# Compact portal laser engraver

## Who needs it and why
A training workshop shows its work at trade fairs. It wants a three-axis portal machine that engraves names and logos on wood, leather and card giveaways while visitors wait. Trainees build and look after it. **Quantity: one, a single build.**

## Goals and targets
- Engraves anywhere in an area of 180 x 180 mm.
- Takes work up to 40 mm thick; the bed carries 50 N.
- Moves between marks at 150 mm/s or more.
- Places marks within 0.2 mm.
- Focus is driven. The head stays up when power fails, and can carry a 0.2 kg air nozzle later.
- Fingers come under the head during setting: keep its pressing force low.
- Survives a hand pushing the head rearward with 100 N, and someone lifting the machine by its portal with 200 N.
- Weighs 20 kg at most, with a safe place for the hands.

## Surroundings and duty
- Indoors, eight hours a day for three-day fairs. There is smoke and dust, and no oil may reach the giveaways.
- Works, with its leads and whole travel, inside our light-tight enclosure: 540 wide, 600 deep and 400 mm high inside.
- The laser will be class 4 (IEC 60825-1). Opening the enclosure's door works a switch, which must cut the laser's supply.
- Plugs into our control cabinet by one 20-pole Micro-Fit 3.0 plug. The cabinet has three two-phase stepper outputs on 24 V, each set by resistors to 2 A at most, and a 12 V, 2 A supply.

## Cost
Materials and bought parts below €2,500, without cabinet and enclosure. No money for tooling.

## Maker
A training workshop with the usual saws, lathes, mills, presses and welding sets. Local firms cast, mould, print, cut sheet, grind, plate and make circuit boards; catalogue dealers deliver within days.

---

## What the fair asks of the axes

An area of 180 x 180 mm needs some margin, so I give X (across) 200 mm and Y (front to back) 207 mm between buffers. At 500 mm/s², 150 mm/s is reached in 150²/(2 x 500) = 22.5 mm, a small part of that travel. I size the drives for 200 mm/s.

Work 40 mm thick must pass under everything that crosses the bed. The lowest crossing piece, the belt bracket, clears the bed by 49.5 mm. The head's underside moves from 11.5 to 74.5 mm above the bed.

The load cases are 50 N on the bed, 100 N rearward on the head and 200 N upward on the beam.

## Choices that shape the machine

| Question | Chosen | Alternative, and why it loses |
|---|---|---|
| What moves in Y? | The portal, about 5.6 kg | A moving bed: 50 N of work adds 0.17 x 50 = 8.5 N of friction, so the drag changes with each job, and loose giveaways ride along |
| Where is the portal driven? | Both sides, through a cross shaft | One side: the far carriage drags by about 4.7 N at 330 mm, on pads 41 mm apart. That loads each end of the driven carriage by 38 N and adds 13 N of friction, about as much as the whole axis needs |
| X and Y guides | Double aluminium rails with dry polymer carriages | Ball rails run more easily, but cost more and want grease near the giveaways |
| Focus drive | Tr10 x 2 screw, bronze nut | A belt or ball screw can run back and drop the head when power fails |
| Focus guide | Miniature ball guide, 12 mm high | The dry carriage is 18 mm high; the screw's axis is only 17 mm ahead of the upright |

The ball guide also needs its rail sunk 2.5 mm into the upright. That leaves 7.5 mm from carriage to screw axis, for a nut of 7 mm radius.

## Keeping a wide portal square

Two T5 belts, 800 mm long, run over 22-tooth pulleys 345 mm apart. A short belt turns the cross shaft from the Y motor. Clamp couplings join this shaft to the rear axles on round ends, in any phase, so the portal is squared first and clamped afterwards. The left carriage floats 1 mm each way across its rail, so the two rails don't fight.

Each stand is one block with two bearings bored in line and the pulley between them. The front stands slide on the side profiles to tension the belts, pushed by a jack screw in each front stop. Both ends of a belt lie in a toothed drawer that pulls out of the portal's foot.

## Force needed and force available

The motors are NEMA 17 steppers of 0.9° a step. I reckon with 0.47 N m running and 0.59 N m holding. The needs are estimates, still to be tested.

| Axis | Needs | Running | Holding |
|---|---|---|---|
| Y | 14 N | 0.47/0.0175 = 27 N | 34 N |
| X | 17 N | 0.47/0.0191 = 25 N | 31 N |
| Z | 20 N | 46 N, dry screw | 93 N, greased screw |

At 2 A, a greased focus screw could press with 2π x 0.59 x 0.4/0.002 = 740 N. ISO/TS 15066 allows a trapped finger 140 N. Even at 0.36 A, 18% of the 2 A, the screw's 133 N and the 9 N of head and nozzle would make 142 N. I therefore set this output to 0.25 A, 12.5%: a finger then feels 740 x 0.125 + 9 = 102 N at most. A dry screw still gives 46 N, against the 20 N needed.

One full step moves X by 120/400 = 0.3 mm, too coarse for the 0.2 mm target, so the drivers must microstep. Friction loses an estimated 0.16 mm at each X reversal and 0.12 mm in Y, which the controller must add back.

## A hand on the head, a lift by the beam

The beam is 36 x 10 mm and spans 270 mm between its pads. Lifted by 200 N in the middle, it sees 200 x 270/4 = 13,500 N mm over about 1,750 mm³ at the cable tray's middle screw hole, or 8 MPa.

A 100 N push at the head's lower edge acts 83.5 mm below the focus carriage: 8.4 N m, against the 19 N m that the ball guide bears. With the head lowered, the X carriage takes 100 x 89.5 mm = 9 N m on ribs 30 mm apart. The Y motor holds only 34 N, so the portal gives way and runs to its buffers.

## Light, heat and the door

A 2.5 W blue diode in a brass barrel sits in a finned sink under a 40 mm fan. Its driver gives 1.36 A of the allowed 1.5 A. At 5 V that is 6.8 W in, and at least 4.3 W of heat. Whether the diode stays cool through eight hours behind a closed door isn't shown: its temperature must be measured against the maker's limit.

The link board under the base takes the cabinet's plug and fans it out to keyed sockets. The laser's 12 V passes through a second socket for the door switch; with that open, the head has no supply.

## Leads that roll

Five leads rise through the base into a loop of 47.5 mm radius at the left, about ten times the thickest lead. Three go on in a loop of 32 mm radius, on a tray above the X belt. One continues to the head. Clips hold each loop's ends.

## Making one of each

| Pieces | Material | Process, and what it asks |
|---|---|---|
| Base plate | 6061 | Routed outline, milled pockets with round corners |
| Stands, feet, boxes, beam, upright, brackets, stops, nut block, sink, drip tray | 6061 | Milled from bar and plate; plain blocks, few set-ups |
| Side profiles, bed sections, cable trough and angle | 6063 | Catalogue sections, sawn; all but the side profiles are drilled |
| Axles, shafts, idler post | C45 | Turned; all but the post get flats for set screws |
| Motor angle | DC01 | Laser cut, bent, zinc plated |
| Cable tray, bay cover | 5052 | Laser cut; the tray is bent |
| Head housing | PA12 | Printed from powder, painted |
| Two circuit boards | FR4 | Ordered assembled |

Castings or mouldings would need patterns or tools for a single machine. Six hollows under the 20 mm base take out about 2.2 kg. Motors, guides, bearings, pulleys, belts, couplings, screw supports and switches are bought.

## Building and looking after it

Profiles and Y rails go on the base first, then the stands and cross shaft, built up on the bench. Feet, belts, end boxes and beam follow. The Y belts are tensioned, the portal squared and the couplings clamped before the bed covers the base. The X drive, the finished focus unit, the laser and the leads come last. The housing comes off with two screws.

## Check against the brief

| Target | Verdict |
|---|---|
| 180 x 180 mm | Met: 200 x 207 mm, all over the bed |
| Work 40 mm thick | Met for clearance: 49.5 mm. The lens's working distance is to be tested |
| 50 N on the bed | Met: even the 5 mm skin over the hollows, 330 mm wide and taken alone over 340 mm between feet, sees 3 MPa |
| 150 mm/s | To be tested; sized for 200 mm/s |
| Wood, leather and card while visitors wait | Trial pieces must show the mark and the minutes each takes |
| Marks within 0.2 mm | To be tested, with reversal correction |
| Head stays up; 0.2 kg nozzle | Met for holding and force: the greased screw's efficiency is 0.4, and it would run back only above 0.5; 46 N against 20 N. Two M3 threads in the head's back plate, 47 mm apart and reached through the housing's floor, take the nozzle's bracket |
| Low pressing force | Met by calculation: 102 N at most, against 140 N; to be measured |
| 100 N on head | Ball guide holds; X carriage and housing to be tested, once the push's 350 N on the lower X rib (300 N from the 9 N m, 50 N direct) is compared with the guide maker's limit |
| 200 N lift | Beam holds; pull on the dry carriages to be tested |
| 20 kg, place for hands | About 16 kg estimated, to be weighed; 18 mm feet let fingers under the base |
| Enclosure | Met: about 455 x 505 x 350 mm with leads and travel, inside 540 x 600 x 400 mm |
| Door cuts laser | Met by the wiring; test before first light |
| Cabinet | Met for plug and current: one 20-pole socket; three steppers at 2, 2 and 0.25 A, against 2 A; 0.83 A of the 2 A at 12 V. Open: the workshop must say whether the cabinet microsteps, corrects reversals and has a hold input |
| Fair duty, no oil | X and Y run dry; the greased focus screw and ball guide hang above the work and need wiping. That alone won't keep the giveaways clean, so a tray with a pocket 4 mm deep sits under both; two screws from below free it for cleaning. The nut block reaches 5 mm past the tray's front, so it must be wiped too. Against smoke and dust the stand bearings are sealed and the fan blows out past the lens, but screw and ball guide lie open. Fouling, clean giveaways and endurance to be tested |
| €2,500, no tooling | Not costed: the parts list must be priced before ordering. Dry guides, a plain screw, sawn sections and one printed housing serve it |

Trade-offs I accept: the steppers have no encoders, so a stalled axis must be homed again. The X drive has the least force in reserve.

The head passes the front stands with 1.5 mm to spare, a pinch point. While the door is open, the cabinet must therefore hold X and Y still and let only the focus move. It can tell by the laser's 12 V, which the door switch cuts and which also feeds the controller's hold input.

To be done next, on the built machine:

1. Set the focus output to 0.25 A and measure the press.
2. Set the cabinet's rule for X and Y, and try it with the door open.

Both hold up the release.

design.py (build123d, millimetres) builds the pieces and their assembly, and ends with product, the parts list, where each made piece names the folder of its shop programs. Its other words: bodies: what moves as one, the first standing still; joins: how the copies of a body hold; joints: a tree, each at 0 in the pose drawn; stops: copies that meet at the end of a range; couples: gears, screws, belts and cables; cables: drawn only; order: each copy with the way it comes from, and how far; show: about six seconds of the product at work; in_place: wound, tied or threaded where it sits; carries: the load of its use; yearly: how many are made in a year; spec: the ratings, loads, sizes and flows of such a product; aside: pushed off its place meanwhile; drives: what moves each axis; tools: tool points with their payload; unit: two parts of one bought reducer or screw. Part 1 of 4:

FILE: design.py
"""Portable three-axis laser engraver: a belt-driven portal over a slotted bed, with a screw-driven focus axis."""

import functools
import itertools
import math
from typing import NamedTuple

from build123d import *


# ---------------------------------------------------------------- kinds of feature

SIDES = {"+X": (1, 0, 0), "-X": (-1, 0, 0), "+Y": (0, 1, 0), "-Y": (0, -1, 0), "+Z": (0, 0, 1), "-Z": (0, 0, -1)}
PITCH = {3: 0.5, 4: 0.7, 5: 0.8, 6: 1.0, 8: 1.25}
TAP_DRILL = {3: 2.5, 4: 3.3, 5: 4.2, 6: 5.0, 8: 6.8}
CLEARANCE = {3: 3.4, 4: 4.5, 5: 5.5, 6: 6.6, 8: 9.0}
COUNTERBORE = {3: 6.2, 4: 7.4, 5: 9.0, 6: 11.0, 8: 15.0}
SUNK_HEAD = 2.24  # ISO 10642 head over thread diameter
DRILL_POINT = 0.3  # height of a 118 degree point over its diameter
LEAD_IN = 0.5
SLIP = 0.02  # play of a slip fit


class Zone(NamedTuple):
    """A block or pocket by its limits, with corner radius r round the axis `along`."""
    x: tuple
    y: tuple
    z: tuple
    r: float = 0
    along: str = "Z"


class Holes(NamedTuple):
    """Like holes whose mouths look toward `side`. kind: tap, clear, cbore, csink, ream, seat or plain."""
    kind: str
    size: float
    side: str
    mouths: list
    depth: float
    through: bool = True
    sink: float = 0


def span(width, middle=0):
    return (middle - width / 2, middle + width / 2)


def grid(*values):
    """Every point that the given x, y and z values (one or several of each) make."""
    return list(itertools.product(*(v if isinstance(v, (tuple, list)) else (v,) for v in values)))


def mirrored(half):
    """A closed outline from its right half."""
    return [*half, *((-x, y) for x, y in reversed(half) if x)]


def prism(zone, mode=Mode.ADD):
    """Sketches a zone's rectangle and extrudes it in the part that is being built."""
    plane, u, v, w = {"Z": (Plane.XY, zone.x, zone.y, zone.z), "X": (Plane.YZ, zone.y, zone.z, zone.x), "Y": (Plane.ZX, zone.z, zone.x, zone.y)}[zone.along]
    with BuildSketch(plane.offset(w[0])) as sketch:
        with Locations((sum(u) / 2, sum(v) / 2)):
            if zone.r:
                RectangleRounded(u[1] - u[0], v[1] - v[0], zone.r)
            else:
                Rectangle(u[1] - u[0], v[1] - v[0])
    extrude(sketch.sketch, w[1] - w[0], dir=plane.z_dir, mode=mode)


def pocket(*zones):
    for zone in zones:
        prism(zone, Mode.SUBTRACT)


def turned(profile, mode=Mode.ADD):
    """Revolves an outline of (radius, z) points about Z."""
    with BuildSketch(Plane.XZ) as sketch:
        with BuildLine():
            Polyline(*profile, close=True)
        make_face()
    revolve(sketch.sketch, Axis.Z, mode=mode)


def hole_profile(holes):
    """Half the section of one hole, as (radius, depth) from its mouth down."""
    size, depth, r = holes.size, holes.depth, holes.size / 2
    if holes.kind == "tap" and not holes.through:
        core, drilled = TAP_DRILL[size], depth + 2 * PITCH[size]
        return [(r, 0), (r, depth), (core / 2, depth), (core / 2, drilled), (0, drilled + DRILL_POINT * core)]
    if holes.kind in ("ream", "seat"):
        mouth = [(r + holes.sink, 0), (r, holes.sink), (r, depth)]
        if holes.through or holes.kind == "seat":
            return [*mouth, (0, depth)]
        pilot = round(size - 0.2, 1)
        return [*mouth, (pilot / 2, depth), (pilot / 2, depth + 1), (0, depth + 1 + DRILL_POINT * pilot)]
    if holes.kind in ("clear", "cbore", "csink"):
        r = CLEARANCE[size] / 2
    head = {"cbore": lambda: [(COUNTERBORE[size] / 2, 0), (COUNTERBORE[size] / 2, holes.sink), (r, holes.sink)],
            "csink": lambda: [(SUNK_HEAD * size / 2, 0), (r, SUNK_HEAD * size / 2 - r)]}.get(holes.kind, lambda: [(r, 0)])()
    return [*head, (r, depth), (0, depth)]


def mouths(holes, down=0):
    """A place at each mouth, `down` inside it, with Z pointing out of the hole."""
    way = Vector(SIDES[holes.side])
    return [Plane(Vector(at) - way * down, z_dir=way).location for at in holes.mouths]


def drill(*groups):
    """Cuts groups of holes in the part that is being built."""
    for holes in groups:
        with BuildPart(mode=Mode.PRIVATE) as tool:
            turned([(0, 0), *((r, -depth) for r, depth in hole_profile(holes))])
        with Locations(*mouths(holes)):
            add(tool.part, mode=Mode.SUBTRACT)


def tapped(size, side, at, depth, through=False):
    return Holes("tap", size, side, at, depth, through)


def counterbored(size, side, at, depth, sink=None):
    return Holes("cbore", size, side, at, depth, sink=sink or size + 0.5)


def dowelled(side, at, depth, through=True, d=None):
    """Dowels are pressed into the blind holes and slip through the others."""
    return Holes("ream", (d or DOWEL_D) + (SLIP if through else -SLIP), side, at, depth, through, 0.3)


def seat(d, side, at, depth):
    return Holes("seat", d, side, at, depth, sink=LEAD_IN)


# ---------------------------------------------------------------- standard parts

DOWEL_D = 4
FLAT_DEPTH = 0.5  # of the flats that set screws bear on
MOTOR_W, MOTOR_L, MOTOR_PILOT, MOTOR_HOLES = 42, 47, 22, span(31)  # NEMA 17
MOTOR_SHAFT_D, MOTOR_SHAFT_L, MOTOR_THREAD = 5, 23, 4.5
SOCKET_BACK, PLUG_END = 41, MOTOR_W / 2 + 8  # the motor's JST XH socket
BELT_PITCH, BELT_BACK, BELT_TOOTH, BELT_W, BELT_CORD = 5, 1, 1.2, 10, 0.42  # T5
Y_TEETH, X_TEETH = 22, 24
PULLEY_W, PULLEY_HUB_D, PULLEY_HUB_L, PULLEY_SPIGOT = 19, 27, 9, 0.4
RAIL_H, CARRIAGE_H, CARRIAGE_W, CARRIAGE_L = 4, 18, 54, 60  # double rail 06-30 and its carriage
CARRIAGE_ACROSS, CARRIAGE_ALONG, CARRIAGE_SKIRT, RAIL_PITCH = span(45), span(51), 1.5, 60
CARRIAGE_PLAY, CARRIAGE_FLOAT = 0.05, 1  # each way across the rail: the left Y carriage floats
SUPPORT_W, SUPPORT_AXIS, SUPPORT_SHOULDER, SUPPORT_HOLES = 52, 17, 26, span(38)  # EK08 and EF08
FIXED_L, FLOATING_L, SUPPORT_SINK = 23, 14, 12
SWITCH_L, SWITCH_W, SWITCH_T, SWITCH_HOLE = 25, 8, 7, 15.5
PROBE_D, PROBE_L, PROBE_SCREW_L, SENSING_GAP = 6.5, 30, 4, 1  # the round X and Z switches; all three reach 2 mm
FAN_W, FAN_T, FAN_HOLES = 40, 10, span(32)
BOARD_T, BOARD_CORNER = 1.6, 2
CLIP_WALL, CLIP_L, CLIP_LUG, CLIP_THREAD = 1, 10, 4.5, 7  # P-clips on M4 screws
BUNDLE_CLIP, LOOP_CLIP, LEAD_CLIP = 12, 9, 4.8  # their bores: for five leads in a sleeve, three, and one


def clip_lift(bore):
    """From a P-clip's seat to the middle of its loop."""
    return bore / 2 + CLIP_WALL


def clip_reach(bore):
    """From a P-clip's screw to the middle of its loop."""
    return clip_lift(bore) + CLIP_LUG


def pitch_radius(teeth):
    return teeth * BELT_PITCH / (2 * math.pi)


def tip_radius(teeth):
    return pitch_radius(teeth) - BELT_CORD


# ---------------------------------------------------------------- base and bed (heights from the deck)

BASE_W, BASE_T, BASE_CORNER, BASE_EDGE = 400, 20, 2, 1
RUBBER_D, RUBBER_H, RUBBER_FLOOR, RUBBER_AT = 20, 18, 6, grid(span(340), span(300), -BASE_T)  # fingers pass under both sides, by which the machine is carried
DECK = RUBBER_H + BASE_T
TRACK, PROFILE = 165, 30  # half the distance between the side profiles; 30 x 30 with slot 6
SLOT_MOUTH, SLOT_LIP, SLOT_W, PROFILE_CORE, PROFILE_BORE = 6.2, 2.2, 14, 10.5, 5
PROFILE_SCREWS_Y = (-180, 60, 180)
PROFILE_DOWEL_D, PROFILE_DOWEL_L, PROFILE_DOWELS_Y = 6, 12, span(260)  # stand in the profiles' lower slots and set the track
BED_W, BED_H, BED_L, BED_SLOTS = 80, 16, 232, span(40)  # 16 x 80 with slot 8
BED_X, BED_SCREWS_Y = (-BED_W, 0, BED_W), tuple(57 + 40 * k for k in range(4))
BED_HOLES = counterbored(8, "+Z", grid(0, BED_SCREWS_Y, BED_H), BED_H)

AXLE_Y, AXLE_H, AXLE_D, AXLE_BORE = 172.5, 60, 15, 11
Y_MOTOR_X, Y_MOTOR_H, SHORT_CENTRES, SHORT_BELT_W = 28.5, 22.5, 42.5, 8
Y_MOTOR_Y = AXLE_Y - math.sqrt(SHORT_CENTRES ** 2 - (AXLE_H - Y_MOTOR_H) ** 2)
SHAFT_PULLEY_X, MOTOR_PULLEY_X, MOTOR_PULLEY_SCREW = 4.5, 12.5, 4.5
ANGLE_T, ANGLE_R, ANGLE_FOOT, ANGLE_CORNER = 2.66, 1.5, 44, 3
ANGLE_TAIL, ANGLE_RELIEF, ANGLE_SLOTS, ANGLE_ADJUST = 42, 24, grid(-39, (6, 32)), 6  # a driver passes the pulleys and the cross shaft
ANGLE_PILOT = MOTOR_PILOT + 0.4
ANGLE_WINDOW = Zone((-29, 0), span(20), (0, 7), 2)  # through foot and bend, under the pulley's flanges
ANGLE_HOLES = Holes("clear", 3, "-X", grid(-ANGLE_T, MOTOR_HOLES, [Y_MOTOR_H + v for v in MOTOR_HOLES]), ANGLE_T)

ROOF = 3  # over the wiring bay in the underside
BAY = Zone((-197, -96), (-122, -58), (-BASE_T, -ROOF), 7)
WAY = Zone((-190, BAY.x[1]), (-80, 44), BAY.z, BAY.r)
PLUG_Y, DOOR_Y = -97, -75  # the sockets for the cabinet and the door switch
OUTLET = Zone((-BASE_W / 2, BAY.x[0] + 5), (PLUG_Y - 18, DOOR_Y + 6), BAY.z)  # with room for the plug's latch
WINDOW = Zone((-196, -181), (-6, WAY.y[1]), (-BASE_T, 0), BAY.r)
CHANNEL_W, CHANNEL_DEPTH, CHANNEL_X, CHANNEL_Y, CHANNEL_R = 6.35, 12, -111, 194.5, 15
DROP = Zone((52, 75), span(7, CHANNEL_Y), (-BASE_T, 0), 3.4)
KEEPER_OFF = 6.2
HOLLOWS = [Zone(span(56, x), y, (-BASE_T, -5), 10) for x in (-40, 40, 120) for y in ((-186, -10), (0, 154))]  # to keep it portable
COVER, COVER_T = Zone((-199, -88), (-130, 52), (0, 1.52), 4), 1.52
COVER_SCREWS = [(-92, -120), (-92, -43), (-92, 42), (-150, 48), (-195, -25), (-175, -126)]
LINK_BOARD_AT, LINK_BOARD_W, LINK_BOARD_L, STANDOFF_H, STANDOFF_D = (-147, -91), 96, 58, 4, 4.2
LINK_BOARD_HOLES = grid((-24, 43), (-24, 10))
LINK_SOCKETS = {"Y home": -34, "X home": -24.5, "Z home": -15, "laser": -4.5, "Z motor": 8.5, "X motor": 22.5, "Y motor": 36.5}
BOARD_HOLE = 3.2
PLUG_ROW, PLUG_PEG_D = (9 - LINK_BOARD_W / 2, PLUG_Y - LINK_BOARD_AT[1]), 3  # Micro-Fit 43045-2000: its first row of pins, and its pegs
PLUG_PEGS = grid(PLUG_ROW[0] - 4.32, span(22.7, PLUG_ROW[1]))
LANE_X, LANE_CLIP_Y = -197.5, 72  # where the Y loop rolls, and where it is held
LANE_SCREW_X = LANE_X + clip_reach(BUNDLE_CLIP)
TROUGH, TROUGH_WALL, TROUGH_AT = Zone((0, 115), span(20), (0, 20)), 2, (LANE_X - 1, 85)  # channel 20 x 20 x 2 under the Y loop
TROUGH_HOLES = Holes("csink", 3, "+Z", grid((10, 100), -3.5, TROUGH_WALL), TROUGH_WALL)

BASE_PROFILE_HOLES = counterbored(5, "-Z", grid(span(2 * TRACK), PROFILE_SCREWS_Y, -BASE_T), BASE_T, 8.5)
BASE_BED_TAPS = tapped(8, "+Z", grid(BED_X, [y - BASE_W / 2 for y in BED_SCREWS_Y], 0), BASE_T, True)
BASE_DOWEL_HOLES = dowelled("+Z", grid(span(2 * TRACK), PROFILE_DOWELS_Y, 0), 8, False, PROFILE_DOWEL_D)
BASE_SPARE_TAPS = tapped(4, "+Z", grid(span(390), span(100), 0), 10)  # for low fittings only: the gantry passes over them
BASE_CLIP_TAP = tapped(4, "+Z", [(LANE_SCREW_X, LANE_CLIP_Y, 0)], CLIP_THREAD)
BASE_TROUGH_TAPS = tapped(3, "+Z", [(TROUGH_AT[0] - y, TROUGH_AT[1] + x, 0) for x, y, _ in TROUGH_HOLES.mouths], 7)
BASE_FOOT_TAPS = tapped(4, "-Z", RUBBER_AT, 8.5)
BASE_ANGLE_TAPS = tapped(4, "+Z", [(Y_MOTOR_X + x, Y_MOTOR_Y + y, 0) for x, y in ANGLE_SLOTS], 9)
BASE_COVER_TAPS = tapped(3, "-Z", [(x, y, -BASE_T) for x, y in COVER_SCREWS], 7.5)
BASE_KEEPER_TAPS = tapped(4, "-Z", [(35, CHANNEL_Y - KEEPER_OFF, -BASE_T), (-60, CHANNEL_Y - KEEPER_OFF, -BASE_T), (CHANNEL_X + KEEPER_OFF, 120, -BASE_T)], 8.5)
BASE_HOLES = (BASE_PROFILE_HOLES, BASE_DOWEL_HOLES, BASE_BED_TAPS, BASE_SPARE_TAPS, BASE_CLIP_TAP, BASE_TROUGH_TAPS, BASE_ANGLE_TAPS, BASE_COVER_TAPS, BASE_KEEPER_TAPS, BASE_FOOT_TAPS)

# ---------------------------------------------------------------- stands and shafts (+x is outward)

BEARING_D, BEARING_W, CHEEK_T = 42, 13, 12  # 6302
SNAP_RING_D, SNAP_RING = 46.3, (2.1, 3.2)  # its snap ring, from the face that looks into the fork
RING_RECESS_D, RING_RECESS, RING_LEAD_IN = 47, SNAP_RING[1] - (BEARING_W - CHEEK_T), 0.3
STAND = Zone((-32, 23), span(55), (2, 87))
STAND_WEB, STAND_STEP, STAND_STEP_H, STAND_LEG_X, STAND_SCREWS_Y = 5, 10, 5, -22, span(35)
STAND_SADDLE = Zone(span(PROFILE + 0.2), STAND.y, (STAND.z[0], PROFILE))
STAND_FORK = Zone((STAND.x[0] + CHEEK_T, STAND.x[1] - CHEEK_T), STAND.y, (PROFILE + STAND_WEB, STAND.z[1]))
STAND_UNDERCUT = Zone((STAND.x[0], STAND_LEG_X), STAND.y, STAND_SADDLE.z)
STAND_STEPS = [Zone(STAND.x, y, (STAND.z[1] - STAND_STEP_H, STAND.z[1])) for y in ((STAND.y[0], STAND.y[0] + STAND_STEP), (STAND.y[1] - STAND_STEP, STAND.y[1]))]
STAND_SEAT = seat(BEARING_D + SLIP, "+X", [(STAND.x[1], 0, AXLE_H)], STAND.x[1] - STAND.x[0])
STAND_INNER_SEAT = seat(BEARING_D + SLIP, "-X", [(STAND.x[0], 0, AXLE_H)], CHEEK_T)
STAND_RECESSES = [Holes("plain", RING_RECESS_D, side, [(x, 0, AXLE_H)], RING_RECESS, False) for x, side in zip(STAND_FORK.x, ("+X", "-X"))]  # the snap rings stop on their floors
STAND_MOUTHS = [Holes("seat", STAND_SEAT.size, side, [(x, 0, AXLE_H)], 1, sink=RING_LEAD_IN) for x, side in ((STAND_FORK.x[0] - RING_RECESS, "+X"), (STAND_FORK.x[1] + RING_RECESS, "-X"))]
STAND_OUTER_HOLES = counterbored(4, "+X", grid(STAND.x[1], STAND_SCREWS_Y, PROFILE / 2), STAND.x[1] - STAND_SADDLE.x[1], 4.5)
STAND_INNER_HOLES = counterbored(4, "-X", grid(STAND_LEG_X, STAND_SCREWS_Y, PROFILE / 2), STAND_SADDLE.x[0] - STAND_LEG_X, 3.5)
HUB_SCREW = -(PULLEY_W + PULLEY_HUB_L) / 2  # from the middle of the belt
FLAT_L, SMALL_FLAT_L = 8, 5
SLEEVE_X, SLEEVE_D, SLEEVE_L, SLEEVE_SCREWS = 104, 32, 40, span(20)  # the cross shaft's couplings
SLEEVE_SLIT, SLEEVE_OFF, SLEEVE_SEAT = 1.5, 11.5, 4  # they clamp on round ends in any phase, so that the gantry can be set square
FRONT_AXLE, REAR_AXLE, CROSS_SHAFT = STAND.x, (SLEEVE_X + 0.5 - TRACK, STAND.x[1]), span(2 * SLEEVE_X - 1)
AXLE_FLATS, CROSS_SHAFT_FLATS = [span(FLAT_L, HUB_SCREW)], [span(160)]
Y_RAIL_L, Y_RAIL_HOLES = 288, tuple(RAIL_PITCH * k for k in range(-2, 3))

# ---------------------------------------------------------------- gantry feet (origin on the carriage's middle, +x outward)

GANTRY_Y, FOOT_AT = 76, PROFILE + CARRIAGE_H
FOOT = Zone((-CARRIAGE_W / 2, 34), span(CARRIAGE_L), (0, 27))
STACK_X, STACK_Y, STACK_DOWEL_Y = CARRIAGE_ACROSS, span(16), 16.5


def stack_dowels(x, y, z):
    return [(x + STACK_X[0], y - STACK_DOWEL_Y, z), (x + STACK_X[1], y + STACK_DOWEL_Y, z)]


def stack_screws(x, y, z):
    return grid([x + v for v in STACK_X], [y + v for v in STACK_Y], z)


def tooth_grooves(plate):
    first = math.ceil(plate.y[0] / BELT_PITCH)
    return [Zone(plate.x, span(2.8, BELT_PITCH * (k + 0.5)), (-1.4, 0)) for k in range(first, round(plate.y[1] / BELT_PITCH))]


CLAMP = Zone(span(20), span(40), (-6, 0), 4)  # toothed plate of the X belt
CLAMP_ACROSS, CLAMP_ALONG = span(14), span(20)
CLAMP_TAPS = tapped(3, "+Z", grid(CLAMP_ACROSS, CLAMP_ALONG, 0), -CLAMP.z[0], True)
CLAMP_PROUD = 2.1
FOOT_NOTCH = Zone(span(10), FOOT.y, (0, 3))
DRAWER = Zone(span(16), (-10, FOOT.y[1] + 5), CLAMP.z)  # holds both ends of a Y belt, and draws out of the foot's back with them
DRAWER_FLANGE = Zone(DRAWER.x, (FOOT.y[1], DRAWER.y[1]), (-18, DRAWER.z[0]))
DRAWER_SCREW_Z = -12
DRAWER_SCREW_HOLE = Holes("csink", 4, "+Y", [(0, DRAWER.y[1], DRAWER_SCREW_Z)], DRAWER.y[1] - FOOT.y[1])


def drawer_seat(back):
    """A foot's channel and thread for the drawer; back is 1 or -1, the way along Y that its back looks."""
    top, r = FOOT.z[1] + CLAMP_PROUD, 3.5
    channel = Zone(span(DRAWER.x[1] - DRAWER.x[0] + 0.3), tuple(sorted((back * (DRAWER.y[0] - r), back * (FOOT.y[1] + r)))), (top + DRAWER.z[0], FOOT.z[1]), r)
    return channel, tapped(4, "+Y" if back > 0 else "-Y", [(0, back * FOOT.y[1], top + DRAWER_SCREW_Z)], 8.5)


FOOT_SCREW_HOLES = counterbored(4, "+Z", grid(CARRIAGE_ACROSS, CARRIAGE_ALONG, FOOT.z[1]), FOOT.z[1])
FOOT_DOWEL_HOLES = dowelled("+Z", stack_dowels(0, 0, FOOT.z[1]), 8.5, False)
FOOT_HOLES = (FOOT_SCREW_HOLES, FOOT_DOWEL_HOLES, tapped(4, "+Z", stack_screws(0, 0, FOOT.z[1]), 10))
BELT_SLOT = Zone(span(24), FOOT.y, (0, 3.3))  # its roof keeps the belt's teeth in the drawer
BLOCK, PLATE = FOOT._replace(z=(0, 17)), FOOT._replace(z=(0, 8))  # right and left, over the belt
BLOCK_NOTCH = Zone(span(7, -16), FOOT.y, (BLOCK.z[1] - 2, BLOCK.z[1]))
BLOCK_HOLES, PLATE_HOLES = ((Holes("clear", 4, "+Z", stack_screws(0, 0, t), t), dowelled("+Z", stack_dowels(0, 0, t), t)) for t in (BLOCK.z[1], PLATE.z[1]))

# ---------------------------------------------------------------- beam and end boxes

WALL_T, LID_T, BOX_L = 10, 10, 86
BOX_Y = GANTRY_Y + FOOT.y[0] + BOX_L / 2
BEAM_Y, BEAM_H, BEAM_T, BEAM_W = 62, 117, 10, 36  # the rail's seat and middle
PAD_L, PAD_T = 24, BEAM_Y - (BOX_Y - BOX_L / 2 + WALL_T)
PAD_ACROSS, PAD_UP = span(12), span(22)
X_DRIVE_X, X_IDLER_X, X_BELT_Y, X_BELT_H = 169, -186, 94, 112.5
X_RAIL_HOLES = tuple(-105 + RAIL_PITCH * k for k in range(4))
WALL_Y = span(BOX_L - WALL_T)

RIGHT_X, RIGHT_W, RIGHT_AT, RIGHT_WALL_H, RIGHT_SCREWS_X = 163, 62, FOOT_AT + FOOT.z[1] + BLOCK.z[1], 63, span(32)
RIGHT_FLOOR_SCREWS_X = (-3, 22)
RIGHT_FLOOR = Zone(span(RIGHT_W), span(BOX_L), (0, 5))
RIGHT_WALL = Zone(RIGHT_FLOOR.x, span(WALL_T), (0, RIGHT_WALL_H))
RIGHT_LID = RIGHT_FLOOR._replace(z=(0, LID_T))
RIGHT_WALL_AT = RIGHT_AT + RIGHT_FLOOR.z[1]
X_MOTOR_H = RIGHT_WALL_AT + RIGHT_WALL_H + LID_T
DRIVE_IN_BOX = (X_DRIVE_X - RIGHT_X, X_BELT_Y - BOX_Y)
RIGHT_STACK_HOLES = Holes("csink", 4, "+Z", stack_screws(TRACK - RIGHT_X, GANTRY_Y - BOX_Y, RIGHT_FLOOR.z[1]), RIGHT_FLOOR.z[1])
RIGHT_WALL_SCREW_HOLES = Holes("csink", 4, "-Z", grid(RIGHT_FLOOR_SCREWS_X, WALL_Y, 0), RIGHT_FLOOR.z[1])
FLOOR_BEARING_D, FLOOR_FLANGE_D, FLOOR_FLANGE_T = 16, 18, 1.1  # F688; its flange is shut in between the clamp block and the floor
RIGHT_FLOOR_SEAT = seat(FLOOR_BEARING_D + SLIP, "-Z", [(*DRIVE_IN_BOX, 0)], RIGHT_FLOOR.z[1])._replace(sink=RING_LEAD_IN)
RIGHT_FLOOR_HOLES = (RIGHT_STACK_HOLES, RIGHT_WALL_SCREW_HOLES, RIGHT_FLOOR_SEAT, dowelled("-Z", stack_dowels(TRACK - RIGHT_X, GANTRY_Y - BOX_Y, 0), RIGHT_FLOOR.z[1]))
BLOCK_RECESS = Holes("plain", FLOOR_FLANGE_D + 0.5, "+Z", [(X_DRIVE_X - TRACK, X_BELT_Y - GANTRY_Y, BLOCK.z[1])], FLOOR_FLANGE_T, False)
BLOCK_RELIEF = BLOCK_RECESS._replace(size=13, depth=FLOOR_FLANGE_T + 1)  # clears the bearing's inner ring
RIGHT_WALL_TAPS = (tapped(4, "+Z", grid(RIGHT_SCREWS_X, 0, RIGHT_WALL_H), 8), tapped(4, "-Z", grid(RIGHT_FLOOR_SCREWS_X, 0, 0), 8.5))
RIGHT_PAD = Zone((RIGHT_WALL.x[0], RIGHT_WALL.x[0] + PAD_L), (WALL_T / 2, WALL_T / 2 + PAD_T), RIGHT_WALL.z)


def pad_screws(x, y, z):
    return grid([x + v for v in PAD_ACROSS], y, [z + v for v in PAD_UP])


def pad_holes(pad, z):
    """Where the beam's end is screwed and dowelled to a front wall."""
    x, y = sum(pad.x) / 2, pad.y[1]
    return (tapped(4, "+Y", pad_screws(x, y, z), 8), dowelled("+Y", [(x, y, z)], 6, False))


def motor_holes(x, y):
    """A NEMA 17 face on a 10 mm plate, screwed from below."""
    return (counterbored(3, "-Z", grid([x + v for v in MOTOR_HOLES], [y + v for v in MOTOR_HOLES], 0), LID_T, 4), seat(MOTOR_PILOT + 0.05, "+Z", [(x, y, LID_T)], LID_T))


RIGHT_FRONT_HOLES = (*RIGHT_WALL_TAPS, *pad_holes(RIGHT_PAD, BEAM_H - RIGHT_WALL_AT))
RIGHT_CLIP_TAP = tapped(4, "+Y", [(DRIVE_IN_BOX[0] - clip_reach(LEAD_CLIP), WALL_T / 2, 46)], CLIP_THREAD)
RIGHT_REAR_HOLES = (*RIGHT_WALL_TAPS, RIGHT_CLIP_TAP, Holes("plain", 8, "+Y", pad_screws(sum(RIGHT_PAD.x) / 2, WALL_T / 2, BEAM_H - RIGHT_WALL_AT), WALL_T))  # driver's way to the beam
RIGHT_LID_SCREW_HOLES = counterbored(4, "+Z", grid(RIGHT_SCREWS_X, WALL_Y, LID_T), LID_T)
RIGHT_MOTOR_HOLES, RIGHT_LID_PILOT = motor_holes(*DRIVE_IN_BOX)
RIGHT_LID_HOLES = (RIGHT_MOTOR_HOLES, RIGHT_LID_PILOT, RIGHT_LID_SCREW_HOLES)
X_SHAFT_D, X_SHAFT, X_HUB_L = 8, (RIGHT_AT - 0.5 - X_BELT_H, 32), 5  # from the middle of the belt
X_SLEEVE_D, X_SLEEVE, X_SLEEVE_STEP, X_SLEEVE_SCREWS = 16, (21, 45), 33, (26, 40)
X_HUB_SCREW = -(PULLEY_W + X_HUB_L) / 2
X_SHAFT_FLATS = [span(SMALL_FLAT_L, z) for z in (X_HUB_SCREW, X_SLEEVE_SCREWS[0])]

LEFT_X, LEFT_W, LEFT_AT, LEFT_WALL_H = -173, 70, FOOT_AT + FOOT.z[1] + PLATE.z[1], 52
LEFT_SCREWS_X, LEFT_FRONT_SCREWS_X, LEFT_FRONT_SCREWS_H, LEFT_REAR_SCREWS_X, LEFT_REAR_SCREWS_H = (-24, 2), (-8, 19), 8.5, (-30, 6), 11
LEFT_FLOOR = Zone(span(LEFT_W), span(BOX_L - 2 * WALL_T), (0, BEAM_H - BEAM_W / 2 - LEFT_AT))
LEFT_RELIEF = Zone(LEFT_FLOOR.x, (GANTRY_Y + FOOT.y[1] - BOX_Y, LEFT_FLOOR.y[1]), (0, 6))  # passes over the rear stand
LEFT_FRONT = Zone(LEFT_FLOOR.x, span(WALL_T), (0, LEFT_WALL_H))
LEFT_PAD = Zone((LEFT_W / 2 - PAD_L, LEFT_W / 2), RIGHT_PAD.y, (LEFT_FLOOR.z[1], LEFT_WALL_H))
LEFT_REAR = LEFT_FRONT._replace(z=(LEFT_RELIEF.z[1], LEFT_WALL_H))
LEFT_LID = Zone(LEFT_FLOOR.x, span(BOX_L), (0, LID_T))
TENSIONER = Zone((-12, 33), span(20), (-8, 0), 4)  # origin under the idler
TENSION_SCREWS_Y, LOCK_X, LOCK_SLOT = span(13), 25.5, 6
IDLER_IN_BOX = (X_IDLER_X - LEFT_X, X_BELT_Y - BOX_Y)
LEFT_GROOVE = Zone((IDLER_IN_BOX[0] + TENSIONER.x[0] - 3, IDLER_IN_BOX[0] + TENSIONER.x[1] + 3), span(20.1, IDLER_IN_BOX[1]), (LEFT_FLOOR.z[1] + TENSIONER.z[0], LEFT_FLOOR.z[1]), 3.5)
X_SWITCH = (LEFT_W / 2 - 8, -WALL_T / 2 - 1, X_BELT_H - LEFT_AT)  # looks through the rear wall, well over the floor
CABLE_ANGLE, CABLE_ANGLE_T, CABLE_ANGLE_AT = Zone(span(26), (0, 40), (0, 20)), 4, (-20, WALL_T / 2, 9)  # angle 40 x 20 x 4 on the rear wall: holds the Y loop's moving end
CABLE_ANGLE_HOLES = Holes("clear", 4, "+Y", grid(span(14), CABLE_ANGLE_T, 13), CABLE_ANGLE_T)
CABLE_ANGLE_TAP = tapped(4, "+Z", [(LANE_SCREW_X - LEFT_X - CABLE_ANGLE_AT[0], CABLE_ANGLE.y[1] - CLIP_L / 2, CABLE_ANGLE_T)], CABLE_ANGLE_T, True)
LEFT_STACK_HOLES = counterbored(4, "+Z", stack_screws(-TRACK - LEFT_X, GANTRY_Y - BOX_Y, LEFT_FLOOR.z[1]), LEFT_FLOOR.z[1], 12.5)
TENSION_HOLES = counterbored(3, "-X", grid(-LEFT_W / 2, [IDLER_IN_BOX[1] + y for y in TENSION_SCREWS_Y], sum(LEFT_GROOVE.z) / 2), LEFT_GROOVE.x[0] + LEFT_W / 2 + 3.5, 3.2)
LEFT_FLOOR_HOLES = (LEFT_STACK_HOLES, TENSION_HOLES, dowelled("+Z", stack_dowels(-TRACK - LEFT_X, GANTRY_Y - BOX_Y, LEFT_FLOOR.z[1]), LEFT_FLOOR.z[1]),
                    tapped(4, "+Z", [(IDLER_IN_BOX[0] + LOCK_X, IDLER_IN_BOX[1], LEFT_GROOVE.z[0])], LEFT_GROOVE.z[0], True),
                    tapped(4, "-Y", grid(LEFT_FRONT_SCREWS_X, LEFT_FLOOR.y[0], LEFT_FRONT_SCREWS_H), 8),
                    tapped(4, "+Y", grid(LEFT_REAR_SCREWS_X, LEFT_FLOOR.y[1], LEFT_REAR_SCREWS_H), 8))
LEFT_WALL_TAPS = tapped(4, "+Z", grid(LEFT_SCREWS_X, 0, LEFT_WALL_H), 8)
LEFT_FRONT_SCREW_HOLES = counterbored(4, "-Y", grid(LEFT_FRONT_SCREWS_X, -WALL_T / 2, LEFT_FRONT_SCREWS_H), WALL_T)
LEFT_REAR_SCREW_HOLES = counterbored(4, "+Y", grid(LEFT_REAR_SCREWS_X, WALL_T / 2, LEFT_REAR_SCREWS_H), WALL_T)
LEFT_FRONT_HOLES = (LEFT_WALL_TAPS, LEFT_FRONT_SCREW_HOLES, *pad_holes(LEFT_PAD, BEAM_H - LEFT_AT))
LEFT_REAR_HOLES = (LEFT_WALL_TAPS, LEFT_REAR_SCREW_HOLES, Holes("plain", PROBE_D + 0.1, "+Y", [(X_SWITCH[0], WALL_T / 2, X_SWITCH[2])], WALL_T),
                   tapped(3, "+X", [(LEFT_W / 2, 0, X_SWITCH[2])], LEFT_W / 2 - X_SWITCH[0] - 2.5, True),
                   tapped(4, "+Y", [(CABLE_ANGLE_AT[0] + x, WALL_T / 2, CABLE_ANGLE_AT[2] + z) for x, _, z in CABLE_ANGLE_HOLES.mouths], WALL_T, True))
LEFT_LID_SCREW_HOLES = counterbored(4, "+Z", grid(LEFT_SCREWS_X, WALL_Y, LID_T), LID_T)
POST_D, POST_COLLAR_D, POST_SPIGOT, IDLER_BEARING_D, IDLER_BEARING_W = 8, 12, 2, 22, 7  # 608
POST_COLLAR_H = X_BELT_H - IDLER_BEARING_W - (LEFT_AT + LEFT_FLOOR.z[1])
POST_H, POST_THREAD, POST_EDGE = POST_COLLAR_H + 2 * IDLER_BEARING_W - 0.2, 5, 0.3
POST_RECESS = Holes("plain", POST_D + 0.1, "+Z", [(0, 0, 0)], POST_SPIGOT + 0.3, False)
POST_SCREW_HOLE = Holes("csink", POST_THREAD, "-Z", [(0, 0, TENSIONER.z[0])], -TENSIONER.z[0])
TENSIONER_SLOT = Zone(span(LOCK_SLOT + 4.8, LOCK_X), span(4.8), TENSIONER.z, 2.39)
TENSIONER_HOLES = (POST_RECESS, POST_SCREW_HOLE, tapped(3, "-X", grid(TENSIONER.x[0], TENSION_SCREWS_Y, TENSIONER.z[0] / 2), 13.5))

BEAM = Zone((LEFT_X + LEFT_PAD.x[0], RIGHT_X + RIGHT_PAD.x[1]), (0, BEAM_T), span(BEAM_W))
BEAM_ENDS = (BEAM.x[0] + PAD_L / 2, BEAM.x[1] - PAD_L / 2)
BEAM_SCREW_HOLES = counterbored(4, "+Y", [at for x in BEAM_ENDS for at in pad_screws(x, BEAM_T, 0)], BEAM_T)
TRAY_T, TRAY_R, TRAY_CORNER, TRAY_H = COVER_T, 2, 3, 124  # carries the X loop 3 over the highest that the belt can run; origin under its front edge
TRAY = Zone((LEFT_X + LEFT_W / 2 + 1, RIGHT_X - RIGHT_W / 2 - 1), (0, 78), (-10.5, BEAM_H + BEAM_W / 2 - TRAY_H))
TRAY_LANE, TRAY_CLIPS_X, CLINCH_D = 72, (-124, -92), 5.4
TRAY_SCREW_HOLES = Holes("clear", 3, "+Y", grid((-108, 0, 108), TRAY_T, 7), TRAY_T)
TRAY_NUT_HOLES = Holes("plain", CLINCH_D, "-Z", grid(TRAY_CLIPS_X, TRAY_LANE - clip_reach(LOOP_CLIP), 0), TRAY_T)
TRAY_TIE_HOLES = Holes("plain", 4, "+Y", grid((*span(240), *span(80)), TRAY.y[1], -6), TRAY_T)
BEAM_HOLES = (BEAM_SCREW_HOLES, dowelled("-Y", grid(BEAM_ENDS, 0, 0), BEAM_T), tapped(4, "-Y", grid(X_RAIL_HOLES, 0, 0), BEAM_T, True),
              tapped(3, "+Y", [(x, BEAM_T, TRAY_H + z - BEAM_H) for x, _, z in TRAY_SCREW_HOLES.mouths], 7.5))
X_RAIL = (LEFT_X + LEFT_W / 2 + 0.5, RIGHT_X - RIGHT_W / 2 - 0.5)

# ---------------------------------------------------------------- X slide with the Z drive (origin at the foot of the upright's back)

SLIDE_X, SLIDE_Y, SLIDE_H, SLIDE_W = -47, BEAM_Y - CARRIAGE_H, 77, 60
UPRIGHT = Zone(span(SLIDE_W), (-13, 0), (0, 188))
UPRIGHT_STEP = Zone(UPRIGHT.x, (UPRIGHT.y[0], -WALL_T), (158, UPRIGHT.z[1]))
SCREW_Y, FIXED_AT = UPRIGHT.y[0] - SUPPORT_AXIS, 117
Z_RAIL_W, Z_RAIL_H, Z_RAIL_PITCH, Z_RAIL_SINK = 18, 7, 30, 4.5  # ball guide MGW9C, which bears 19 N m; a hand on the head makes 9
Z_GUIDE_H, Z_CARRIAGE_W, Z_CARRIAGE_L, Z_CARRIAGE_GAP, Z_CARRIAGE_ACROSS, Z_CARRIAGE_ALONG = 12, 30, 39.3, 2.9, span(21), span(12)
Z_RAIL_L, Z_RAIL_AT, Z_RAIL_HOLES = FIXED_AT - FLOATING_L - 1, (FIXED_AT + FLOATING_L) / 2, tuple(Z_RAIL_PITCH * (k - 1.5) for k in range(4))
Z_RAIL_Y = UPRIGHT.y[0] + 2.5
Z_RAIL_SEAT = Zone(span(Z_RAIL_W + 0.1), (UPRIGHT.y[0], Z_RAIL_Y), span(Z_RAIL_L + 8, Z_RAIL_AT), 3.5, "Y")
SHELF_SCREWS_X, BRACKET_SCREWS_X, BRACKET_SCREWS_H = span(48), span(12), 6.5
DRIP_TRAY, DRIP_ROOM = Zone(UPRIGHT.x, (-49, -0.5), (-6, 0), 2), Zone(span(56), (-47, -12), (-4, 0), 3.5)  # under the upright and the floating support: catches the grease of screw and ball guide
DRIP_SCREW_HOLES = Holes("clear", 3, "-Z", grid(span(24), -6, DRIP_TRAY.z[0]), -DRIP_TRAY.z[0])
Z_SWITCH_X, Z_SWITCH_H = -23, FIXED_AT - 13  # looks through the upright at the nut block's back, clear of the steel support
LOOP_POST, LOOP_POST_L, SIDE_CLIP, BACK_CLIP = (-15, 0, 76), 30, (UPRIGHT.x[0], UPRIGHT.y[0] / 2, 76), (-8, 0, 150)  # where leads are held
SHELF = Zone(UPRIGHT.x, (-MOTOR_W / 2, -WALL_T - SCREW_Y), (0, LID_T))  # origin on the screw's axis
SHELF_MOTOR_HOLES, SHELF_PILOT = motor_holes(0, 0)
SHELF_HOLES = (SHELF_MOTOR_HOLES, SHELF_PILOT, tapped(4, "+Y", grid(SHELF_SCREWS_X, SHELF.y[1], LID_T / 2), 8))
UPRIGHT_SHELF_HOLES = counterbored(4, "+Y", grid(SHELF_SCREWS_X, 0, UPRIGHT.z[1] - LID_T / 2), WALL_T)
UPRIGHT_HOLES = (UPRIGHT_SHELF_HOLES,
                 tapped(6, "-Y", grid(SUPPORT_HOLES, UPRIGHT.y[0], (FLOATING_L / 2, FIXED_AT + FIXED_L / 2)), -UPRIGHT.y[0], True),
                 tapped(4, "-Y", grid(BRACKET_SCREWS_X, UPRIGHT.y[0], BRACKET_SCREWS_H), -UPRIGHT.y[0], True),
                 tapped(3, "-Y", grid(CARRIAGE_ALONG, UPRIGHT.y[0], [BEAM_H - SLIDE_H + v for v in CARRIAGE_ACROSS]), -UPRIGHT.y[0], True),
                 tapped(3, "-Y", grid(0, Z_RAIL_Y, [Z_RAIL_AT + v for v in Z_RAIL_HOLES]), -Z_RAIL_Y, True),
                 tapped(4, "+Y", [LOOP_POST, BACK_CLIP], CLIP_THREAD), tapped(4, "-X", [SIDE_CLIP], CLIP_THREAD),
                 tapped(3, "-Z", [(x, y, 0) for x, y, _ in DRIP_SCREW_HOLES.mouths], 8),
                 Holes("plain", PROBE_D + 0.1, "-Y", [(Z_SWITCH_X, UPRIGHT.y[0], Z_SWITCH_H)], -UPRIGHT.y[0]),
                 tapped(3, "-X", [(UPRIGHT.x[0], UPRIGHT.y[0] / 3, Z_SWITCH_H)], Z_SWITCH_X - UPRIGHT.x[0] - 2.5, True))
BRACKET = Zone(UPRIGHT.x, (0, 53), (-11.5, 12.5))
BRACKET_WINDOW = Zone(BRACKET.x, (8, 43), (-2, BRACKET.z[1]))
ARM_SCREWS_X, ARM_SCREWS_Y = span(44), (BRACKET_WINDOW.y[1] + BRACKET.y[1]) / 2
BRACKET_SCREW_HOLES = Holes("clear", 4, "+Y", grid(BRACKET_SCREWS_X, BRACKET_WINDOW.y[0], BRACKET_SCREWS_H), BRACKET_WINDOW.y[0])
BRACKET_HOLES = (BRACKET_SCREW_HOLES, tapped(4, "+Z", grid(ARM_SCREWS_X, ARM_SCREWS_Y, BRACKET.z[1]), 9.5),
                 Holes("plain", 8, "+Y", grid(BRACKET_SCREWS_X, BRACKET.y[1], BRACKET_SCREWS_H), BRACKET.y[1] - BRACKET_WINDOW.y[1]))  # driver's way
ARM_AT, ARM_Y = SLIDE_H + BRACKET.z[1], SLIDE_Y + ARM_SCREWS_Y  # the belt arm stands on the bracket's rear leg
ARM_FACE = round(X_BELT_Y + tip_radius(X_TEETH) + BELT_BACK - ARM_Y, 1)
ARM = Zone(UPRIGHT.x, (-5, 31), (0, X_BELT_H + CLAMP.x[1] - ARM_AT))
ARM_STEP = Zone(ARM.x, (ARM.y[0], ARM_FACE), (17, ARM.z[1]))
ARM_TROUGH = Zone(ARM.x, (8, ARM_FACE), (8, ARM_STEP.z[0]))
ARM_FLAG = Zone((ARM.x[0] - 19.5, ARM.x[0]), (ARM_FACE, BOX_Y + WALL_Y[1] + X_SWITCH[1] - SENSING_GAP - ARM_Y), ARM_STEP.z)  # passes the X switch 3.5 before the buffer
ARM_SCREW_HOLES = Holes("clear", 4, "+Z", grid(ARM_SCREWS_X, 0, ARM_STEP.z[0]), ARM_STEP.z[0])
ARM_CLAMP_HOLES = Holes("clear", 3, "+Y", grid(CLAMP_ALONG, ARM.y[1], [X_BELT_H - ARM_AT + v for v in CLAMP_ACROSS]), ARM.y[1] - ARM_FACE)
SCREW_D, SCREW_LEAD, JOURNAL_D, TAIL_D = 10, 2, 8, 6  # Tr10 x 2
DRIVE_END_D = 6  # the plain h7 end of a screw for an EK08, above the lock nut's thread: the coupling's seat
LOCK_NUT_W, LOCK_NUT_H = 14, 6.5
JAW_D, JAW_AT, JAW_HUB, JAW_L, JAW_SCREW = 22, 147, 10, 30, 4.5

# ---------------------------------------------------------------- Z slide and laser head

NUT_BLOCK_AT = 39.5
NUT_BLOCK = Zone(span(58), (-24, SUPPORT_AXIS - 1), (0, 30))  # origin on the screw's axis
NUT_BLOCK_FLANGE = Zone(NUT_BLOCK.x, (NUT_BLOCK.y[0], NUT_BLOCK.y[0] + 6), (NUT_BLOCK.z[1], 54))
NUT_D, NUT_L, NUT_FLANGE_T, NUT_FLANGE_L, NUT_SCREWS_X, NUT_FLOAT = 14, 24, 3.5, 38, span(30), 0.5  # the nut finds its own place before it is screwed tight
NUT_BLOCK_RELIEF = Zone(span(Z_CARRIAGE_W + 0.4), (Z_RAIL_Y - Z_GUIDE_H - SCREW_Y, NUT_BLOCK.y[1]), NUT_BLOCK.z)
NUT_SLOT = Zone(span(NUT_D + 2 * NUT_FLOAT), (-NUT_D / 2 - NUT_FLOAT, NUT_BLOCK_RELIEF.y[0]), NUT_BLOCK.z)
NUT_BLOCK_NOTCH = Zone((NUT_BLOCK.x[0], NUT_BLOCK_RELIEF.x[0]), NUT_BLOCK_RELIEF.y, (20, NUT_BLOCK.z[1]))  # its floor passes the Z switch 3 before the stop
Z_CARRIAGE_AT, STOP_PIN_L, STOP_PIN_PROUD = 10, 16, 10  # the pin lands on the floating support before the carriage does
HEAD_SCREWS_X, HEAD_SCREWS_H = span(18), (26, 47)
GUIDE_SCREW_HOLES = counterbored(3, "-Y", grid(Z_CARRIAGE_ACROSS, NUT_BLOCK.y[0], [Z_CARRIAGE_AT + v for v in Z_CARRIAGE_ALONG]), NUT_BLOCK_RELIEF.y[0] - NUT_BLOCK.y[0], 14)
STOP_PIN_HOLE = dowelled("-Z", [(-22, 10, 0)], STOP_PIN_L - STOP_PIN_PROUD, False)
NUT_BLOCK_HOLES = (GUIDE_SCREW_HOLES, STOP_PIN_HOLE, tapped(3, "-Z", grid(NUT_SCREWS_X, 0, 0), 7.5),
                   tapped(4, "-Y", grid(HEAD_SCREWS_X, NUT_BLOCK.y[0], HEAD_SCREWS_H[0]), 8), tapped(4, "-Y", grid(HEAD_SCREWS_X, NUT_BLOCK.y[0], HEAD_SCREWS_H[1]), 6, True))
HEAD_AT, HEAD_Y = 43, SLIDE_Y + SCREW_Y + NUT_BLOCK.y[0]
HEAD, HEAD_WALL, HEAD_PLAY = Zone(span(63), (-56, 0), (0, 150)), 2.5, 0.3  # origin at the foot of its back; a light shell, as it hangs furthest from the X guide
HEAD_ROOM = Zone(span(2 * (HEAD.x[1] - HEAD_WALL)), (HEAD.y[0] + HEAD_WALL, 0), (HEAD_WALL, HEAD.z[1] - HEAD_WALL), 2, "Y")
BACK = Zone((HEAD_ROOM.x[0], HEAD_ROOM.x[1] - 2 * HEAD_PLAY), (-8, 0), (HEAD_ROOM.z[0] + HEAD_PLAY, HEAD_ROOM.z[1] - HEAD_PLAY), 3, "Y")
BACK_T = 4
BACK_CHANNEL = Zone(span(FAN_W + 1), (BACK.y[0], -BACK_T), BACK.z)
SINK_AT, SINK_Y = 15, -BACK_T - FAN_W / 2
SINK = Zone(span(FAN_W), span(FAN_W), (0, 50))
FIN_GAP, FIN_PITCH, FIN_DEPTH, FIN_GAPS = 2, 3.8, 10, 7
SINK_SLOTS = [Zone(x, span(FIN_GAP, FIN_PITCH * (k - FIN_GAPS // 2)), SINK.z) for x in ((SINK.x[0], SINK.x[0] + FIN_DEPTH), (SINK.x[1] - FIN_DEPTH, SINK.x[1])) for k in range(FIN_GAPS)]
BARREL_D, BARREL_L, BARREL_Y, LENS_L, BARREL_SCREW_H, DIODE_LEAD_H = 16, 32, 10, 9, 16, 37.5
LENS_Y = SINK_Y + BARREL_Y
SINK_RELIEF = Zone(span(14), (SINK.y[0], -4), (4, 43), 3.5, "Y")
SINK_SCREWS_X, SINK_SCREWS_H = span(29), (8, 32)
PLENUM = Holes("plain", 38, "+Z", [(0, 0, SINK.z[1])], 5, False)  # spreads the fan's air to the fins
BARREL_SEAT = seat(BARREL_D + 0.05, "-Z", [(0, BARREL_Y, 0)], BARREL_L)._replace(through=False)
SINK_HOLES = (BARREL_SEAT, Holes("plain", 12, "-Z", [(0, BARREL_Y, BARREL_L)], 10, False),
              tapped(3, "+Z", grid(FAN_HOLES, FAN_HOLES, SINK.z[1]), 7), tapped(3, "+Y", grid(SINK_SCREWS_X, SINK.y[1], SINK_SCREWS_H), 5),
              tapped(4, "-Y", [(0, SINK_RELIEF.y[1], BARREL_SCREW_H)], BARREL_Y - BARREL_D / 2 - SINK_RELIEF.y[1] + 0.5, True),
              Holes("plain", 8, "-Y", [(0, SINK_RELIEF.y[1], DIODE_LEAD_H)], BARREL_Y - SINK_RELIEF.y[1] - 4, False))
DRIVER_W, DRIVER_L, DRIVER_AT, SPACER_H = 44, 38, 122, 8
DRIVER_HOLES = grid(span(34), span(30))
DRIVER_SOCKETS = {"supply": (-14, 0), "diode": (-3, -14.5), "fan": (7, -14)}
HOUSING_SCREWS_H, VENTS_H, VENTS_Y, VENT_W, AIR_OUT_D = (75, 138), tuple(DRIVER_AT + 8 * k for k in (-3, -2, -1, 1, 2)), (-46, -14), 4.8, 24  # the screws' heads pass over the stands
GROMMET_Y, GROMMET_SLOT = -33, 6.4  # at the end of a slot that is open to the back
HEAD_VENTS = [Zone((HEAD.x[0], HEAD_ROOM.x[0]), VENTS_Y, span(VENT_W, z), 2, "X") for z in VENTS_H]
LEAD_SLOT = Zone(HEAD_VENTS[0].x, (GROMMET_Y - GROMMET_SLOT / 2, GROMMET_SLOT), span(GROMMET_SLOT, DRIVER_AT), GROMMET_SLOT / 2 - 0.01, "X")
BAFFLE = Zone(HEAD_ROOM.x, (HEAD_ROOM.y[0], BACK.y[0]), span(2, SINK_AT + SINK.z[1] + FAN_T / 2))  # a rib round the fan parts the vents' room from the outlet's
FAN_NOTCH = Zone(BACK_CHANNEL.x, (SINK_Y - FAN_W / 2 - 2.5, BACK.y[0]), BAFFLE.z)
HOUSING_SCREW_HOLES = Holes("clear", 3, "-X", grid(HEAD.x[0], BACK.y[0] / 2, HOUSING_SCREWS_H), HEAD_WALL)
AIR_OUT = Holes("plain", AIR_OUT_D, "-Z", [(0, LENS_Y - 2, 0)], HEAD_WALL)
NOZZLE_HOLES = Holes("clear", 3, "-Z", grid(span(47), BACK.y[0] / 2, 0), HEAD_WALL)  # for the bracket of a later air nozzle, which is screwed to the back
BACK_SCREW_HOLES = Holes("clear", 4, "-Y", grid(HEAD_SCREWS_X, -BACK_T, [SLIDE_H + NUT_BLOCK_AT - HEAD_AT + h for h in HEAD_SCREWS_H]), BACK_T)
BACK_SINK_HOLES = Holes("csink", 3, "+Y", grid(SINK_SCREWS_X, 0, [SINK_AT + h for h in SINK_SCREWS_H]), BACK_T)
BACK_HOLES = (BACK_SCREW_HOLES, BACK_SINK_HOLES, tapped(3, "+Y", [(x, 0, DRIVER_AT + z) for x, z in DRIVER_HOLES], BACK_T, True),
              tapped(3, "-X", grid(BACK.x[0], BACK.y[0] / 2, HOUSING_SCREWS_H), 6.5),
              tapped(3, "-Z", [(x, y, BACK.z[0]) for x, y, _ in NOZZLE_HOLES.mouths], 8))

# ---------------------------------------------------------------- travel

Y_BUFFER, X_BUFFER, BUFFER_D = 3, 8, 10
BED_MARGIN = 5  # the front stops end Y while the light still falls so far inside the bed's edge
X_ROOM = TRACK + FOOT.x[0] - X_BUFFER - SLIDE_W / 2
Y_RANGE = (BED_MARGIN - BASE_W / 2 - HEAD_Y - LENS_Y, AXLE_Y + STAND.y[0] - Y_BUFFER - FOOT.y[1] - GANTRY_Y)
X_RANGE = (-X_ROOM - SLIDE_X, X_ROOM - SLIDE_X)

Z_RANGE = (FLOATING_L + STOP_PIN_PROUD - NUT_BLOCK_AT, FIXED_AT - NUT_BLOCK_AT - NUT_BLOCK.z[1])

# A stop stands on the deck against each profile's left side, and meets the carriage. Its jack screw pushes the front stand forward to tension the belt
Y_STOP_Y, JACK_GAP, JACK_L, JACK_AT = GANTRY_Y - CARRIAGE_L / 2 + Y_RANGE[0] - Y_BUFFER, 2, 16, (-6.5, 54)
Y_STOP = Zone((-14, 0), (STAND.y[1] - AXLE_Y + JACK_GAP - Y_STOP_Y, 22), (0, 60))  # origin on the profile's side, under the buffer's seat
Y_STOP_STEP = Zone(Y_STOP.x, (0, Y_STOP.y[1]), (PROFILE - 2, Y_STOP.z[1]))  # the carriage passes over its tail
Y_STOP_RELIEF = Zone((-3, 0), Y_STOP.y, (PROFILE + 2, PROFILE + 14))  # for the rail's rib
Y_STOP_BUFFER = ((Y_STOP.x[0] + Y_STOP_RELIEF.x[0]) / 2, 0, 40)
Y_STOP_SCREW_HOLES = counterbored(4, "-X", grid(Y_STOP.x[0], span(22, sum(Y_STOP.y) / 2), PROFILE / 2), -Y_STOP.x[0], 6.5)
Y_STOP_HOLES = (Y_STOP_SCREW_HOLES, tapped(4, "+Y", [(JACK_AT[0], 0, JACK_AT[1])], -Y_STOP.y[0], True))

# Belt teeth fall into the clamps' grooves; that sets how each pulley is turned.
Y_PHASE = (GANTRY_Y + BELT_PITCH / 2 + AXLE_Y) % BELT_PITCH - BELT_PITCH
X_PHASE = (SLIDE_X + BELT_PITCH / 2 - X_IDLER_X) % BELT_PITCH
Y_TURN, X_TURN = -math.degrees(Y_PHASE / pitch_radius(Y_TEETH)), -math.degrees(X_PHASE / pitch_radius(X_TEETH))
SHORT_SLANT = math.degrees(math.asin((AXLE_H - Y_MOTOR_H) / SHORT_CENTRES))
SHORT_PHASE = (SHORT_CENTRES + pitch_radius(Y_TEETH) * math.radians(SHORT_SLANT - Y_TURN)) % BELT_PITCH
MOTOR_TURN = SHORT_SLANT - math.degrees(SHORT_PHASE / pitch_radius(Y_TEETH)) - 5 * 360 / Y_TEETH


# ---------------------------------------------------------------- made pieces: frame

def make_base_plate():
    with BuildPart() as base:
        with BuildSketch():
            plan = Rectangle(BASE_W, BASE_W)
            chamfer(plan.vertices(), BASE_CORNER)
        extrude(amount=-BASE_T)
        chamfer(base.faces().sort_by(Axis.Z)[-1].edges(), BASE_EDGE)
        pocket(BAY, WAY, OUTLET, WINDOW, DROP, *HOLLOWS)
        with BuildSketch(Plane.XY.offset(-BASE_T)):
            with BuildLine():
                FilletPolyline((DROP.x[0] + CHANNEL_W, CHANNEL_Y), (CHANNEL_X, CHANNEL_Y), (CHANNEL_X, WAY.y[1] - CHANNEL_W), radius=CHANNEL_R)
            trace(line_width=CHANNEL_W)
        extrude(amount=CHANNEL_DEPTH, mode=Mode.SUBTRACT)
        drill(*BASE_HOLES)
    return base.part


def make_bay_cover():
    with BuildPart() as cover:
        prism(COVER)
        drill(Holes("clear", 3, "+Z", [(x, y, COVER_T) for x, y in COVER_SCREWS], COVER_T))
        drill(Holes("plain", STANDOFF_D, "+Z", [(LINK_BOARD_AT[0] + x, LINK_BOARD_AT[1] + y, COVER_T) for x, y in LINK_BOARD_HOLES], COVER_T))
    return cover.part


def profile_section():
    """30 x 30 light profile with four 6 mm slots."""
    half, core, web = PROFILE / 2, PROFILE_CORE / 2, 1.3
    slot = mirrored([(0, core), (core - web, core), (SLOT_W / 2, SLOT_W / 2 + web), (SLOT_W / 2, half - SLOT_LIP), (SLOT_MOUTH / 2, half - SLOT_LIP), (SLOT_MOUTH / 2, half), (0, half)])
    with BuildSketch() as section:
        RectangleRounded(PROFILE, PROFILE, 2)
        with PolarLocations(0, 4):
            Polygon(*slot, align=None, mode=Mode.SUBTRACT)
        with GridLocations(22, 22, 2, 2):
            RectangleRounded(4.4, 4.4, 1, mode=Mode.SUBTRACT)
        Circle(PROFILE_BORE / 2, mode=Mode.SUBTRACT)
    return section.sketch


def make_side_profile():
    with BuildPart() as profile:
        with BuildSketch(Plane.XZ):
            add(profile_section())
        extrude(amount=BASE_W / 2, both=True)
    return profile.part


def bed_section():
    """16 x 80 table profile with two 8 mm slots and three bores."""
    slot = mirrored([(0, 3), (4, 3), (10, 9), (10, 11.5), (4, 11.5), (4, 15), (5, BED_H), (0, BED_H)])
    with BuildSketch() as section:
        with Locations((0, BED_H / 2)):
            RectangleRounded(BED_W - 0.1, BED_H, 1)
            Circle(3.4, mode=Mode.SUBTRACT)
            with GridLocations(68.5, 1, 2, 1):
                Circle(2.5, mode=Mode.SUBTRACT)
        with Locations(*grid(BED_SLOTS, 0)):
            Polygon(*slot, align=None, mode=Mode.SUBTRACT)
    return section.sketch


def make_bed_section():
    with BuildPart() as bed:
        with BuildSketch(Plane.XZ):
            add(bed_section())
        extrude(amount=-BED_L)
        drill(BED_HOLES)
    return bed.part


def make_stand():
    with BuildPart() as stand:
        prism(STAND)
        pocket(STAND_SADDLE, STAND_FORK, STAND_UNDERCUT, *STAND_STEPS)
        drill(STAND_SEAT, STAND_INNER_SEAT, *STAND_RECESSES, *STAND_MOUTHS, STAND_OUTER_HOLES, STAND_INNER_HOLES)
    return stand.part


def make_y_stop():
    with BuildPart() as stop:
        prism(Y_STOP)
        pocket(Y_STOP_STEP, Y_STOP_RELIEF)
        drill(*Y_STOP_HOLES)
    return stop.part


def make_cable_trough():
    with BuildPart() as trough:
        prism(TROUGH)
        pocket(Zone(TROUGH.x, (TROUGH.y[0] + TROUGH_WALL, TROUGH.y[1] - TROUGH_WALL), (TROUGH_WALL, TROUGH.z[1])))
        drill(TROUGH_HOLES)
    return trough.part


def flat_zones(d, flats):
    return [Zone((-d / 2, FLAT_DEPTH - d / 2), span(d), z) for z in flats]


def shaft(d, ends, flats, bore=0, play=SLIP):
    """A shaft along Z with chamfered ends, and flats toward -X."""
    with BuildPart() as part:
        with BuildSketch(Plane((0, 0, ends[0]), x_dir=SIDES["-X"], z_dir=SIDES["+Z"])):
            Circle((d - play) / 2)
        extrude(amount=ends[1] - ends[0])
        chamfer(part.edges().filter_by(GeomType.CIRCLE), LEAD_IN)
        if bore:
            Hole(bore / 2)
        pocket(*flat_zones(d, flats))
    return part.part


def make_front_axle():
    return shaft(AXLE_D, FRONT_AXLE, AXLE_FLATS, AXLE_BORE)


def make_rear_axle():
    return shaft(AXLE_D, REAR_AXLE, AXLE_FLATS, AXLE_BORE)


def make_cross_shaft():
    return shaft(AXLE_D, CROSS_SHAFT, CROSS_SHAFT_FLATS, play=0)  # bright bar, h9
